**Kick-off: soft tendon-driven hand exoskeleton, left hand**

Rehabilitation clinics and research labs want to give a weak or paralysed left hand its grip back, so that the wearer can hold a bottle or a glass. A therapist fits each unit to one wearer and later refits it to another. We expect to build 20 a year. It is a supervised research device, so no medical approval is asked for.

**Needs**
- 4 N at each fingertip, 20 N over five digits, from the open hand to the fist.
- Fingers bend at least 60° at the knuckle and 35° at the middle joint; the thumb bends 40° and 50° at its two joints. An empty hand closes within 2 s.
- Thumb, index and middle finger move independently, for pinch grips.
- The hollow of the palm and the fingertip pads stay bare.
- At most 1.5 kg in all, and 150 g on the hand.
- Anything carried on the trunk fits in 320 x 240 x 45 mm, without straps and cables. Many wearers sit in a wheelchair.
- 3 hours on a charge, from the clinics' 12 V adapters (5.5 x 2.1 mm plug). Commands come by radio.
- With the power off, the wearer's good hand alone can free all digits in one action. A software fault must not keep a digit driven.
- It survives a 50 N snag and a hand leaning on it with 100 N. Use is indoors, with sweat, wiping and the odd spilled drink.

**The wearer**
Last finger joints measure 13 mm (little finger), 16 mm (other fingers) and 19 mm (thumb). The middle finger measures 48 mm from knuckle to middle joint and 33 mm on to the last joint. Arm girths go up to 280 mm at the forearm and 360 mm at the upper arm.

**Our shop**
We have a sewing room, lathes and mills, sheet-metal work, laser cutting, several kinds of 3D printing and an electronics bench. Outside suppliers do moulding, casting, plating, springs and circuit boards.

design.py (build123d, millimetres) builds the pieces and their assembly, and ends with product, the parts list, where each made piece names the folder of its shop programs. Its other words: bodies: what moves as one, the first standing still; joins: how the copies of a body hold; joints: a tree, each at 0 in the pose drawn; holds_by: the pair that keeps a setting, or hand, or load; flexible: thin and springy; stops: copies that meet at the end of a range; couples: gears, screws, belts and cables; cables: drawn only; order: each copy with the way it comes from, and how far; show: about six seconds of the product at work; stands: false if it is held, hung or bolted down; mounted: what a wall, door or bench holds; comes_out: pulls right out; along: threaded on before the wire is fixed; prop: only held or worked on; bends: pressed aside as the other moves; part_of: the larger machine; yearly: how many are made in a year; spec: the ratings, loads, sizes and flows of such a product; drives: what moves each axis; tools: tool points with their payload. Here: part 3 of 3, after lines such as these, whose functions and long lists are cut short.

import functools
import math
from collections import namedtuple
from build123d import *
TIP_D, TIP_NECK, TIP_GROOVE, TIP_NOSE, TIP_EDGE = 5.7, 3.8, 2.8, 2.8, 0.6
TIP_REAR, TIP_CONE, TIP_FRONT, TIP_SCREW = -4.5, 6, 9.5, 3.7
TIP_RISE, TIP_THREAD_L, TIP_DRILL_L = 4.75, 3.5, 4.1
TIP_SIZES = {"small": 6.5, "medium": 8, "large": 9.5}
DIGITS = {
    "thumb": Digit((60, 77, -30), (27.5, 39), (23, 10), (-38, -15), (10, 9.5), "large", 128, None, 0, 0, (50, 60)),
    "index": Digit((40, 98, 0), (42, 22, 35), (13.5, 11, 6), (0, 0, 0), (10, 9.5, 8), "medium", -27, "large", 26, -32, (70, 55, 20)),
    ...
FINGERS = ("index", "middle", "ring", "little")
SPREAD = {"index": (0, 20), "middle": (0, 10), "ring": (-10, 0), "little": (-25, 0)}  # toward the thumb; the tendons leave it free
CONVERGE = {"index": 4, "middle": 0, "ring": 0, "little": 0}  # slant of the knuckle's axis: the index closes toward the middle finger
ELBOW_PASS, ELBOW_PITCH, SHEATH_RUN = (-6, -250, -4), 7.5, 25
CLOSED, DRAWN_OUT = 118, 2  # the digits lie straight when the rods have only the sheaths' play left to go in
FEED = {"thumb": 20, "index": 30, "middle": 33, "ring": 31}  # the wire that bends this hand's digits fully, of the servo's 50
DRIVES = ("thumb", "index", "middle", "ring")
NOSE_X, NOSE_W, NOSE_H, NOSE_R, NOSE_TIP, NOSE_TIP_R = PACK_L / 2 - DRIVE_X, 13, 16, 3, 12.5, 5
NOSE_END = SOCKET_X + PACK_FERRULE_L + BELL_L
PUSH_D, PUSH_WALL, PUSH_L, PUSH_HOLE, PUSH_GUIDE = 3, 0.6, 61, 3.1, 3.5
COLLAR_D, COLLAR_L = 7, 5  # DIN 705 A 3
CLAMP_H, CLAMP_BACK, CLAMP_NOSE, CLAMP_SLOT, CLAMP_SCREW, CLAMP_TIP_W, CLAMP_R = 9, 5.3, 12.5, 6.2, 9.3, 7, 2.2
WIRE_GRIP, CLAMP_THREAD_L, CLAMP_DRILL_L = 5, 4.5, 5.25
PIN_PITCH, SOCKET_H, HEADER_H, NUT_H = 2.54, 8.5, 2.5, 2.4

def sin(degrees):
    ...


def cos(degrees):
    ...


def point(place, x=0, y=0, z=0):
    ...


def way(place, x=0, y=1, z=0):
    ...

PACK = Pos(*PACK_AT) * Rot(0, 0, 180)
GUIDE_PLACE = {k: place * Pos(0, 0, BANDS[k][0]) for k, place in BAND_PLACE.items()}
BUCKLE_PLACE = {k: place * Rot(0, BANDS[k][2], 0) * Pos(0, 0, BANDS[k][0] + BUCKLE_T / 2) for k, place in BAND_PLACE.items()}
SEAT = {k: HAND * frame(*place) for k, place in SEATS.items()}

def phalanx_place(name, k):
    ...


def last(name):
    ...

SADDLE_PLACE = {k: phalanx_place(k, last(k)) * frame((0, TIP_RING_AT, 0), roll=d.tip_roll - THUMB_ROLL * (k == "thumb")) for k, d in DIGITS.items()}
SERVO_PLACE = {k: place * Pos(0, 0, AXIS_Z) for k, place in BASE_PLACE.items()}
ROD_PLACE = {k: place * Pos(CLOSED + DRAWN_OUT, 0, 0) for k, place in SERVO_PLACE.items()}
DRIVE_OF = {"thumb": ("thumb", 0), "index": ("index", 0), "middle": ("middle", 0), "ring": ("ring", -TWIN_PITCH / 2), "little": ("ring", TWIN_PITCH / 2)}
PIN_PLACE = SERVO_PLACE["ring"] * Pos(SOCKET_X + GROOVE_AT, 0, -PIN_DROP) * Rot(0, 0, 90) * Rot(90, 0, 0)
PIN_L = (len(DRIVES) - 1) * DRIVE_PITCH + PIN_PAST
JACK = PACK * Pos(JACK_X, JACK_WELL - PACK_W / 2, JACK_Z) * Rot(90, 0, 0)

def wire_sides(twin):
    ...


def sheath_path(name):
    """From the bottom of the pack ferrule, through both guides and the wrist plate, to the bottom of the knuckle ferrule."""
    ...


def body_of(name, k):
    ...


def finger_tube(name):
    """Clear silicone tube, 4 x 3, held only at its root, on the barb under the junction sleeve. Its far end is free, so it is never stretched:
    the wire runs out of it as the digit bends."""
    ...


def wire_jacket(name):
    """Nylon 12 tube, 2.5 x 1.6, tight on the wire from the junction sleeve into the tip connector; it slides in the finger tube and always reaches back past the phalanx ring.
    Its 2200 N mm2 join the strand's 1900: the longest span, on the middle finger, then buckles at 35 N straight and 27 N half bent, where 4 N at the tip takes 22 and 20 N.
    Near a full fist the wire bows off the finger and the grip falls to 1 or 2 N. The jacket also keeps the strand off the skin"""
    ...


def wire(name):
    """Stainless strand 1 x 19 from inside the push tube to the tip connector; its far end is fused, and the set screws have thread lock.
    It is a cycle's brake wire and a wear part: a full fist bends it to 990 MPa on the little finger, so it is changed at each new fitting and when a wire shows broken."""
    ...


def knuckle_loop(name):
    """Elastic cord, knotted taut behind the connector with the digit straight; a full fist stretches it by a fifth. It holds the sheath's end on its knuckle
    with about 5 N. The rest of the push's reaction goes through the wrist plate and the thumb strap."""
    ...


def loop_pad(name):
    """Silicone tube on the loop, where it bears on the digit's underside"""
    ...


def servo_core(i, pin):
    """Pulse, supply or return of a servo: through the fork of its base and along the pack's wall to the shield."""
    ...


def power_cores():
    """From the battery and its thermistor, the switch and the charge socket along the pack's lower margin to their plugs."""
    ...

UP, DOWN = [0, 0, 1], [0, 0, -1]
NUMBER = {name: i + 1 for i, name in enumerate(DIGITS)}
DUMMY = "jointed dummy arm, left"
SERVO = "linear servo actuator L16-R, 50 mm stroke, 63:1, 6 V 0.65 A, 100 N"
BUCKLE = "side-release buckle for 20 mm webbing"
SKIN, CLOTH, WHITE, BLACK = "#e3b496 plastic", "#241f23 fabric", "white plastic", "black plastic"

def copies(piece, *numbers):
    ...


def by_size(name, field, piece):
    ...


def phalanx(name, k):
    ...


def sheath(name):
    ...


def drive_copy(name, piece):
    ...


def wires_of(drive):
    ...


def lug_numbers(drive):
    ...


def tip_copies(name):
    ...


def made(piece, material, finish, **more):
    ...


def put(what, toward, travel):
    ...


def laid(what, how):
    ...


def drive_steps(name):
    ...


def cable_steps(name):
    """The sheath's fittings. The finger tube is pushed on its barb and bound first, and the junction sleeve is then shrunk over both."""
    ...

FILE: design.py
def tip_steps(name):
    n, back = NUMBER[name], way(SADDLE_PLACE[name], 0, 0, 1)
    return [{"group": f"{name} tip", "steps": [{"put": [by_size(name, "tip", "saddle")]}, put(f"Tip connector-{n}", back, 15), laid(f"Tip tie-{n}", "tied")]},
            put(f"@{name} tip", back, 25), laid(by_size(name, "tip", "tip ring"), "wound"), put(f"Tip set screw-{n}", back, 10)]


def hinge(name, k):
    digit, place, root = DIGITS[name], phalanx_place(name, k), f"{name} ball" if name in FINGERS else "frame"
    names = ("knuckle", "last joint") if name == "thumb" else ("knuckle", "middle joint", "last joint")
    return {"name": f"{name} {names[k]}", "type": "hinge", "on": body_of(name, k - 1) if k else root, "moves": body_of(name, k), "hosted": True,
            "at": list(point(place)), "axis": list(way(place, -1, 0, 0)) if k or name == "thumb" else [-cos(CONVERGE[name]), 0, sin(CONVERGE[name])],
            "range": [-digit.flex[k] * DRAWN_OUT / FEED[DRIVE_OF[name][0]], digit.flex[k]]}


def spread(name):
    outer = {"middle": {"index spread": SPREAD["index"][1]}, "ring": {"little spread": SPREAD["little"][0]}}
    return {"name": f"{name} spread", "type": "hinge", "on": "frame", "moves": f"{name} ball", "hosted": True, "holds_by": "hand",
            "at": list(point(phalanx_place(name, 0))), "axis": DOWN, "range": list(SPREAD[name]), **({"after": outer[name]} if name in outer else {})}


def grasp(thumb, index, middle, ring, seconds):
    return {"move": {"thumb servo": thumb, "index servo": index, "middle servo": middle, "ring servo": ring}, "seconds": seconds}


PHALANGES = [(name, k) for name in DIGITS for k in range(last(name) + 1)]
DUMMY_COPIES = ["Dummy forearm-1", "Dummy upper arm-1", *(f"Dummy {name} knuckle-1" for name in FINGERS), *(phalanx(*p) for p in PHALANGES)]
PLUGS = [*copies("Servo plug", 1, 2, 3, 4), "Battery plug-1", "Panel plug-1"]
SOCKETS = [copy.replace("plug", "socket") for copy in PLUGS]
HEADER_COPIES = [*copies("Long pin header", 1, 2, 3), "Short pin header-1"]

product = {
    "name": "Soft tendon-driven hand exoskeleton",
    "yearly": 20,
    "part_of": "wearer's arm and hand",
    "stands": False,
    "mounted": ["Backplate-1"],  # it isn't bolted down: the wearer's chest bears it, and it hangs in its straps
    "pieces": {
        **made("Hand panel", "fabric", "#171518 fabric"), **made("Wrap", "fabric", CLOTH), **made("Wrist cuff", "fabric", CLOTH),
        **made("Label", "fabric", "#15151f fabric"), **made("Closure tab", "fabric", CLOTH), **made("Wrist pad", "fabric", CLOTH), **made("Thumb strap", "fabric", CLOTH),
        **made("Knuckle connector", "PA12", WHITE), **made("Knuckle ferrule", "brass C260", "brass"), **made("Pack ferrule", "brass C260", "brass"),
        **made("Wrist plate", "PA12", WHITE), **made("Crimp sleeve", "brass C260", "brass"), **made("Push tube", "stainless steel 304", "stainless steel"),
        **made("Tip connector", "stainless steel 303", "stainless steel", threads=[
            {"male": False, "d": 2, "pitch": 0.4, "from": [0, TIP_SCREW, TIP_D / 2], "to": [0, TIP_SCREW, TIP_D / 2 - TIP_THREAD_L]}]),
        **{k: v for size in TIP_SIZES for k, v in (made(f"{size.capitalize()} saddle", "PA12", WHITE) | made(f"{size.capitalize()} tip ring", "fabric", CLOTH, flexible=True)
                                                   | made(f"{size.capitalize()} phalanx ring", "fabric", CLOTH, flexible=True)).items()},
        **made("Sheath guide", "PA12", WHITE), **made("Forearm band", "fabric", CLOTH, flexible=True), **made("Upper arm band", "fabric", CLOTH, flexible=True),
        **made("Shoulder strap", "fabric", CLOTH), **made("Back strap", "fabric", CLOTH),
        **made("Backplate", "MDF", "MDF"), **made("Cover", "PA12", WHITE), **made("Drive base", "PA12", WHITE), **made("Twin drive base", "PA12", WHITE),
        **{k: v for piece, twin in (("Wire clamp", False), ("Twin wire clamp", True)) for k, v in made(piece, "aluminium 6061-T6", "aluminium", threads=[
            {"male": False, "d": 3, "pitch": 0.5, "from": [CLAMP_SCREW, y, CLAMP_H / 2], "to": [CLAMP_SCREW, y, CLAMP_H / 2 - CLAMP_THREAD_L]} for y in wire_sides(twin)]).items()},
        **made("Release pin", "stainless steel 304", "stainless steel", flexible=True),
        **made("Battery tray", "PA12", WHITE), **made("Battery pad", "foam", "dark grey foam"), **made("Shield", "FR4", "green"),
        **{f"{name.capitalize()} sheath": {"bought": "Bowden sheath 5 x 2, lined, cut to length", "finish": "#0d0d12 plastic", "material": "PVC", "flexible": True,
                                           "grams": round(0.055 * sheath_path(name).length)} for name in DIGITS},
        "Junction sleeve": {"bought": "heat-shrink tube 9/3, adhesive-lined", "finish": "#35302f rubber", "material": "TPE", "grams": 0.2},
        "Tip tie": {"bought": "cable tie 2.5 x 100, trimmed", "finish": BLACK, "material": "PA6", "flexible": True, "grams": 0.1},
        "Buckle socket": {"bought": BUCKLE, "finish": BLACK, "material": "acetal (POM)", "grams": 3},
        "Buckle plug": {"bought": BUCKLE, "finish": BLACK, "material": "acetal (POM)", "grams": 3},
        "Ladder lock": {"bought": "ladder lock for 25 mm webbing", "finish": BLACK, "material": "acetal (POM)", "grams": 4},
        "Stop collar": {"bought": "shaft collar DIN 705 A 3", "finish": "stainless steel", "material": "stainless steel 303", "grams": 1.2,
                        "threads": [{"male": False, "d": 2, "pitch": 0.4, "from": [0, 0, COLLAR_D / 2], "to": [0, 0, PUSH_D / 2]}]},
        "Servo case": {"bought": SERVO, "finish": BLACK, "grams": 44},
        "Servo rod": {"bought": SERVO, "finish": "aluminium", "grams": 12},
        "Controller": {"bought": "Arduino Mega 2560 controller board, 7 to 12 V 0.5 W", "finish": "#14708a plastic", "grams": 37},
        "USB cap": {"bought": "silicone dust plug for USB-B", "finish": "black rubber", "material": "silicone", "grams": 0.9},
        "Battery": {"bought": "LiPo battery 2S 7.4 V 4000 mAh with protection, balancer and thermistor", "finish": "#2a4fa0 plastic", "grams": 185},
        "Long pin header": {"bought": "pin header 1 x 8, 2.54 mm", "finish": BLACK, "grams": 0.6},
        "Short pin header": {"bought": "pin header 1 x 6, 2.54 mm", "finish": BLACK, "grams": 0.5},
        **{f"{name} {half}": {"bought": kind.format(poles), "finish": WHITE, "material": "PA6", "grams": poles / 10}
           for name, poles in (("Servo", 3), ("Battery", 3), ("Panel", 6)) for half, kind in (("plug", "JST XHP-{} housing with contacts, 3 A"), ("socket", "JST S{}B-XH-A header, 3 A"))},
        "Spacer": {"bought": "nylon spacer 3.2 x 4.5 x 11", "finish": WHITE, "material": "PA6", "grams": 0.1},
        "Hold button": {"bought": "push-button for a 12 mm hole, snap-in, closed only while pressed", "finish": "#3f8f4f plastic", "grams": 3},
        "Power switch": {"bought": "SWITCH rocker"}, "Charge socket": {"bought": "JACK 5.5x2.1"}, "Socket nut": {"bought": "ISO4035 M8x1"},
        "Eye bolt": {"bought": "ISO7380 M4x20"}, "Lock nut": {"bought": "ISO10511 M4"}, "Insert": {"bought": "INSERT M3x4"},
        "Plate screw": {"bought": "ISO10642 M3x8"}, "Board screw": {"bought": "ISO10642 M3x25"}, "Board nut": {"bought": "ISO10511 M3"},
        "Stud nut": {"bought": "nylon hexagon nut M3", "finish": WHITE, "material": "PA6", "grams": 0.1,  # it lies beside the controller's solder joints
                     "threads": [{"male": False, "d": 3, "pitch": 0.5, "from": [0, 0, 0], "to": [0, 0, NUT_H]}]},
        "Tip set screw": {"bought": "ISO4026 M2x2", "finish": "stainless steel"}, "Collar set screw": {"bought": "ISO4026 M2x3"},
        "Wire set screw": {"bought": "ISO4026 M3x4"},
        **{copy[:-2]: {"bought": DUMMY, "prop": True, "finish": SKIN, "material": "foam"} for copy in DUMMY_COPIES},
    },
    "bodies": {
        "frame": ["Dummy forearm-1", "Backplate-1"],
        "release pin": ["Release pin-1"],
        **{f"{name} rod": [f"Servo rod-{NUMBER[name]}", drive_copy(name, "Wire clamp"), f"Eye bolt-{NUMBER[name] + 4}", f"Lock nut-{NUMBER[name] + 4}",
                           *(copy for piece in ("Wire set screw", "Push tube", "Stop collar", "Collar set screw") for copy in copies(piece, *wires_of(name)))] for name in DRIVES},
        **{f"{name} ball": [f"Dummy {name} knuckle-1"] for name in FINGERS},
        **{body_of(name, k): [phalanx(name, k), *([by_size(name, "ring", "phalanx ring")] if k == 0 and name in FINGERS else []),
                              *(tip_copies(name) if k == last(name) else [])] for name, k in PHALANGES},
    },
    "joins": [
        # The inserts are knurled and melted in
        *([f"Insert-{n}", drive_copy(name, "Drive base"), "press"] for name in DRIVES for n in lug_numbers(name)),
        *([copy, "Battery tray-1", "press"] for copy in copies("Insert", 13, 14, 15, 16)),
        *([copy, "Cover-1", "press"] for copy in copies("Insert", 17, 18, 19, 20)),
        *([copy, "Shield-1", "solder"] for copy in HEADER_COPIES + SOCKETS), *([*pair, "snap"] for pair in zip(PLUGS, SOCKETS)),
        ["Power switch-1", "Cover-1", "snap"], ["Hold button-1", "Cover-1", "snap"], ["USB cap-1", "Controller-1", "press"], ["Battery pad-1", "Cover-1", "glue"],
        # Straps and bands aren't knotted: they are threaded through plate, locks and guides, and hold there by friction
        *([f"Shoulder strap-{n}", other, "tie"] for n in (1, 2) for other in ("Backplate-1", f"Ladder lock-{n}")),
        *([band, f"{piece}-{n}", how] for n, band in ((1, "Forearm band-1"), (2, "Upper arm band-1"))
          for piece, how in (("Buckle socket", "sew"), ("Buckle plug", "linked"), ("Sheath guide", "tie"))),
        *([f"Back strap-{n}", f"Shoulder strap-{n}", "sew"] for n in (1, 2)), ["Back strap-1", "Buckle socket-3", "sew"], ["Back strap-2", "Buckle plug-3", "tie"],
        # Wrap and cuff are sewn on the label's side only; on the thumb's side the tab's hooks close them
        ["Wrap-1", "Wrist cuff-1", "sew"], ["Wrap-1", "Hand panel-1", "sew"], ["Wrap-1", "Label-1", "sew"], ["Closure tab-1", "Wrist cuff-1", "sew"],
        ["Wrist plate-1", "Wrist pad-1", "sew"], ["Wrist pad-1", "Hand panel-1", "sew"], ["Thumb strap-1", "Hand panel-1", "sew"], ["Thumb strap-1", "Wrist cuff-1", "sew"],
        # The knuckle connector squeezes the sheath's jacket, and under load bears on the crimped ferrule.
        *(join for name, n in NUMBER.items() for join in (
            [f"Pack ferrule-{n}", sheath(name), "crimp"], [f"Knuckle ferrule-{n}", sheath(name), "crimp"], [f"Knuckle connector-{n}", sheath(name), "press"],
            [f"Crimp sleeve-{n}", sheath(name), "crimp"], [sheath(name), "Wrist plate-1", "snap"],
            [f"Junction sleeve-{n}", f"Knuckle ferrule-{n}", "glue"], [f"Tip tie-{n}", f"Tip connector-{n}", "tie"], [f"Tip tie-{n}", by_size(name, "tip", "saddle"), "tie"])),
        # A tip ring is sewn round one bar of its saddle; round the other it folds back and closes by hook and loop
        *([by_size(name, "tip", "tip ring"), by_size(name, "tip", "saddle"), "sew"] for name in DIGITS),
        # Bands and rings are drawn snug round the limb by their buckle or their hook-and-loop lap
        ["Forearm band-1", "Dummy forearm-1", "clamp"], ["Upper arm band-1", "Dummy upper arm-1", "clamp"],
        *([by_size(name, "tip", "tip ring"), phalanx(name, last(name)), "clamp"] for name in DIGITS),
        *([by_size(name, "ring", "phalanx ring"), phalanx(name, 0), "clamp"] for name in FINGERS),
    ],
    "joints": [
        *({"name": f"{name} servo", "type": "slide", "on": "frame", "moves": f"{name} rod", "at": list(point(ROD_PLACE[name], -DRAWN_OUT - 12)),
           "axis": list(way(PACK, 1, 0, 0)), "range": [-DRAWN_OUT, FEED[name]]} for name in DRIVES),
        {"name": "release", "type": "slide", "on": "frame", "moves": "release pin", "at": list(point(PIN_PLACE)), "axis": list(way(PACK)), "range": [0, PIN_L + NOSE_W],
         "comes_out": True, "holds_by": ["Release pin-1", "Twin drive base-1"]},
        *(spread(name) for name in FINGERS), *(hinge(*p) for p in PHALANGES),
    ],
    "bends": [["Release pin-1", "Twin drive base-1"]],
    # Each collar is set on the wearer with the digit fully bent, anywhere up to 46 of the stroke; the servo's own inner end stops the pull.
    "stops": [{"joint": f"{name} servo", "at": FEED[name], "between": [f"Stop collar-{NUMBER[name]}", drive_copy(name, "Drive base")]} for name in DRIVES],
    "couples": [{"follows": hinge(name, k)["name"], "drive": f"{DRIVE_OF[name][0]} servo", "ratio": DIGITS[name].flex[k] / FEED[DRIVE_OF[name][0]], "cable": True}
                for name, k in PHALANGES],
    # The sheaths bend through about 210 degrees and pass 70% of the force. 4 N at each tip ring takes up to 33 N at a single rod, and 63 N at the shared one:
    # over the servo's 38 N of best efficiency, under its 75 N of most power. Without power the screws hold about 45 N, until the release pin is pulled.
    # Ring and little finger share one rod without a balance bar: a blocked little finger gets all of its push, until its ring's lap opens at 28 N.
    "drives": [{"joint": f"{name} servo", "by": [f"Servo case-{NUMBER[name]}", f"Servo rod-{NUMBER[name]}"], "rated": 38, "peak": 100, "speed": 20} for name in DRIVES],
    "tools": [{"on": by_size(name, "tip", "tip ring"), "at": list(point(SADDLE_PLACE[name])), "payload_kg": 0.4} for name in DIGITS],  # 20 N over five digits

    # Battery rail: 7.4 V, 2.8 A at most, near the end of a charge; battery lead to J1, fuse F1 (3 A), panel lead from J2 to the power switch and back.
    #   The switch is the stop: it cuts all drives, and D2 keeps the controller's USB supply out of them.
    # Charge rail: a 12 V 2 A adapter (10 to 22 V will do), from the charge socket through the panel lead and the blocking diode D3 to the charger U4, which gives
    #   1.5 A up to 8.4 V through F1 and reads the battery's thermistor on J1. While an adapter is plugged in, Q2 holds the servo rail off.
    # Servo rail: 6 V, 4 A, from the step-down converter U1; four stalled servos take 2.6 A. Each servo holds its motor, driver and potentiometer,
    #   and gets supply and pulses through its three-core lead from J3 to J6 (controller pins D3, D5, D6, D9). A shunt in each return is read on A1 to A4:
    #   the controller halts a servo whose current shows 40 N (65 N on the shared one). While the hold-to-run button is pressed, it opens the hand when the radio is lost or the battery is down to 6.8 V.
    # Drive cut-off: U1 runs only while the hold-to-run button is pressed and the latch U7 is set. The button closes U1's enable line through J2, past the controller;
    #   the controller sets the latch with pin D2. Without the controller's help the latch is cleared by the comparators U5,
    #   at 46 N on a single servo or 72 N on the shared one, and by the watchdog U6, if pin D4 rests for 0.3 s; the controller clears it with pin D7.
    #   R34 and R35 hold pins D4 and D2 low while the controller is in reset or its boot loader.
    # Logic rails: 7.8 V or more, 0.15 A, from the step-up converter U8 to the controller, down to a flat battery; 5 V, 0.15 A, from the controller's regulator;
    #   3.3 V, 0.05 A, from U2 for the radio U3 (pins D10, D11). The battery's voltage is read on A0.
    "cables": [*(make(name) for name in DIGITS for make in (wire, wire_jacket, finger_tube, knuckle_loop, loop_pad)),
               *(servo_core(i, pin) for i in range(len(DRIVES)) for pin in (1, 2, 3)), *power_cores()],
    "order": [
        *(drive_steps(name) for name in DRIVES), *(cable_steps(name) for name in DIGITS),
        {"group": "tray", "steps": [{"put": ["Battery tray-1"]}, put(copies("Insert", 13, 14, 15, 16), DOWN, 10)]},
        {"group": "shield", "steps": [{"put": ["Shield-1"]}, put(HEADER_COPIES, DOWN, 15), put(SOCKETS[:-1], UP, 10), put(SOCKETS[-1:], UP, 10)]},
        {"group": "cover", "steps": [{"put": ["Cover-1"]}, put(copies("Insert", 17, 18, 19, 20), DOWN, 10), put(["Power switch-1", "Hold button-1"], UP, 30),
                                     put("Charge socket-1", way(JACK, 0, 0, 1), 25), put("Socket nut-1", way(JACK, 0, 0, -1), 15), put("Battery pad-1", DOWN, 35)]},
        {"group": "pack", "steps": [
            {"put": ["Backplate-1"]}, put(copies("Board screw", 1, 2, 3, 4), DOWN, 30), put(copies("Stud nut", 1, 2, 3, 4), UP, 30),
            # A drive is lowered beside the last one and slid up to it, so that its bolt's tip passes under that one's rail.
            *(step for name in DRIVES[::-1] for step in ({"put": [f"@{name} drive"], "path": [[0, 1.5, 0], [0, 0, 40]]}, put(copies("Plate screw", *lug_numbers(name)), DOWN, 15))),
            put("@tray", UP, 35), put(copies("Plate screw", 13, 14, 15, 16), DOWN, 15),
            put("Controller-1", UP, 35), put(copies("Spacer", 1, 2, 3, 4), UP, 25), put("@shield", UP, 30), put(copies("Board nut", 1, 2, 3, 4), UP, 15),
            put("Battery-1", UP, 35), put(copies("Servo plug", 1, 2, 3, 4), way(PACK, -1, 0, 0), 8), put("Battery plug-1", way(PACK, 0, -1, 0), 8),
            # Each push tube is already swaged on its wire, and goes through nose and collar into the clamp.
            put(copies("Stop collar", *NUMBER.values()), UP, 25), put(copies("Push tube", *NUMBER.values()), way(PACK, 1, 0, 0), 135),
            put(copies("Wire set screw", *NUMBER.values()), UP, 20), put(copies("Collar set screw", *NUMBER.values()), UP, 20),
            *(step for n in (1, 2) for step in (laid(f"Shoulder strap-{n}", "threaded"), put(f"Ladder lock-{n}", UP, 30) | {"along": f"Shoulder strap-{n}"})),
            put(["Buckle socket-3", "Buckle plug-3"], UP, 15), laid("Back strap-1", "threaded"), laid("Back strap-2", "threaded")]},
        {"group": "cables", "steps": [{"put": ["Wrist plate-1"]}, *(put(f"@{name} cable", way(SEAT[name], 0, 0, 1), 8) for name in reversed(DIGITS)),
                                      *(put(f"Sheath guide-{n}", way(place, 0, -1, 0), SHEATH_RUN) for n, place in enumerate(GUIDE_PLACE.values(), 1))]},
        {"put": DUMMY_COPIES},
        put("Hand panel-1", UP, 40), put("Wrist pad-1", UP, 40), put("@cables", UP, 60),
        *(step for n, (name, band) in enumerate((("forearm", "Forearm band-1"), ("upper", "Upper arm band-1")), 1) for step in (
            put([f"Buckle socket-{n}", f"Buckle plug-{n}"], way(BUCKLE_PLACE[name], 0, 0, 1), 15), laid(band, "threaded"))),
        # The wires are threaded into their sheaths until the ferrules seat in the noses.
        put("@pack", way(PACK, -1, 0, 0), 80), put("Release pin-1", way(PACK), PIN_L + NOSE_W),
        *(laid(by_size(name, "ring", "phalanx ring"), "wound") for name in FINGERS),
        *(step for name in DIGITS for step in tip_steps(name)),
        put("Panel plug-1", way(PACK, 0, -1, 0), 8), put("@cover", UP, 45), put(copies("Plate screw", 17, 18, 19, 20), DOWN, 15), put("USB cap-1", way(PACK, -1, 0, 0), 12),
        # Panel, pad, wrist plate, wrap, cuff, label, tab and thumb strap are sewn together first and wrapped round the wrist as one
        put("Wrap-1", UP, 60), put("Wrist cuff-1", DOWN, 30), put("Label-1", DOWN, 10), put("Closure tab-1", [1, 0, 0], 15), laid("Thumb strap-1", "threaded"),
    ],
    "show": [grasp(0, 29, 32, 30, 1.7), grasp(0, 0, 0, 0, 1.7), grasp(4.5, 15, 0, 0, 0.9), grasp(4.5, 0, 0, 0, 0.8), grasp(19, 0, 0, 0, 0.8), grasp(0, 0, 0, 0, 1.1)],
    "spec": {"grams": 1200, "volts": 7.4, "watts": 8, "run_hours": 3, "loads": [
        *({"joint": f"{name} servo", "newtons": 100} for name in DRIVES),  # a stalled servo, between cheeks and bulkhead
        *({"on": drive_copy(name, "Drive base"), "newtons": 50, "way": list(way(PACK, 0, -1, 0)), "at": list(point(SERVO_PLACE[name], NOSE_END))} for name in ("thumb", "ring")),  # a snagged sheath
        {"on": "Cover-1", "newtons": 100}]},  # a hand on the pack
}
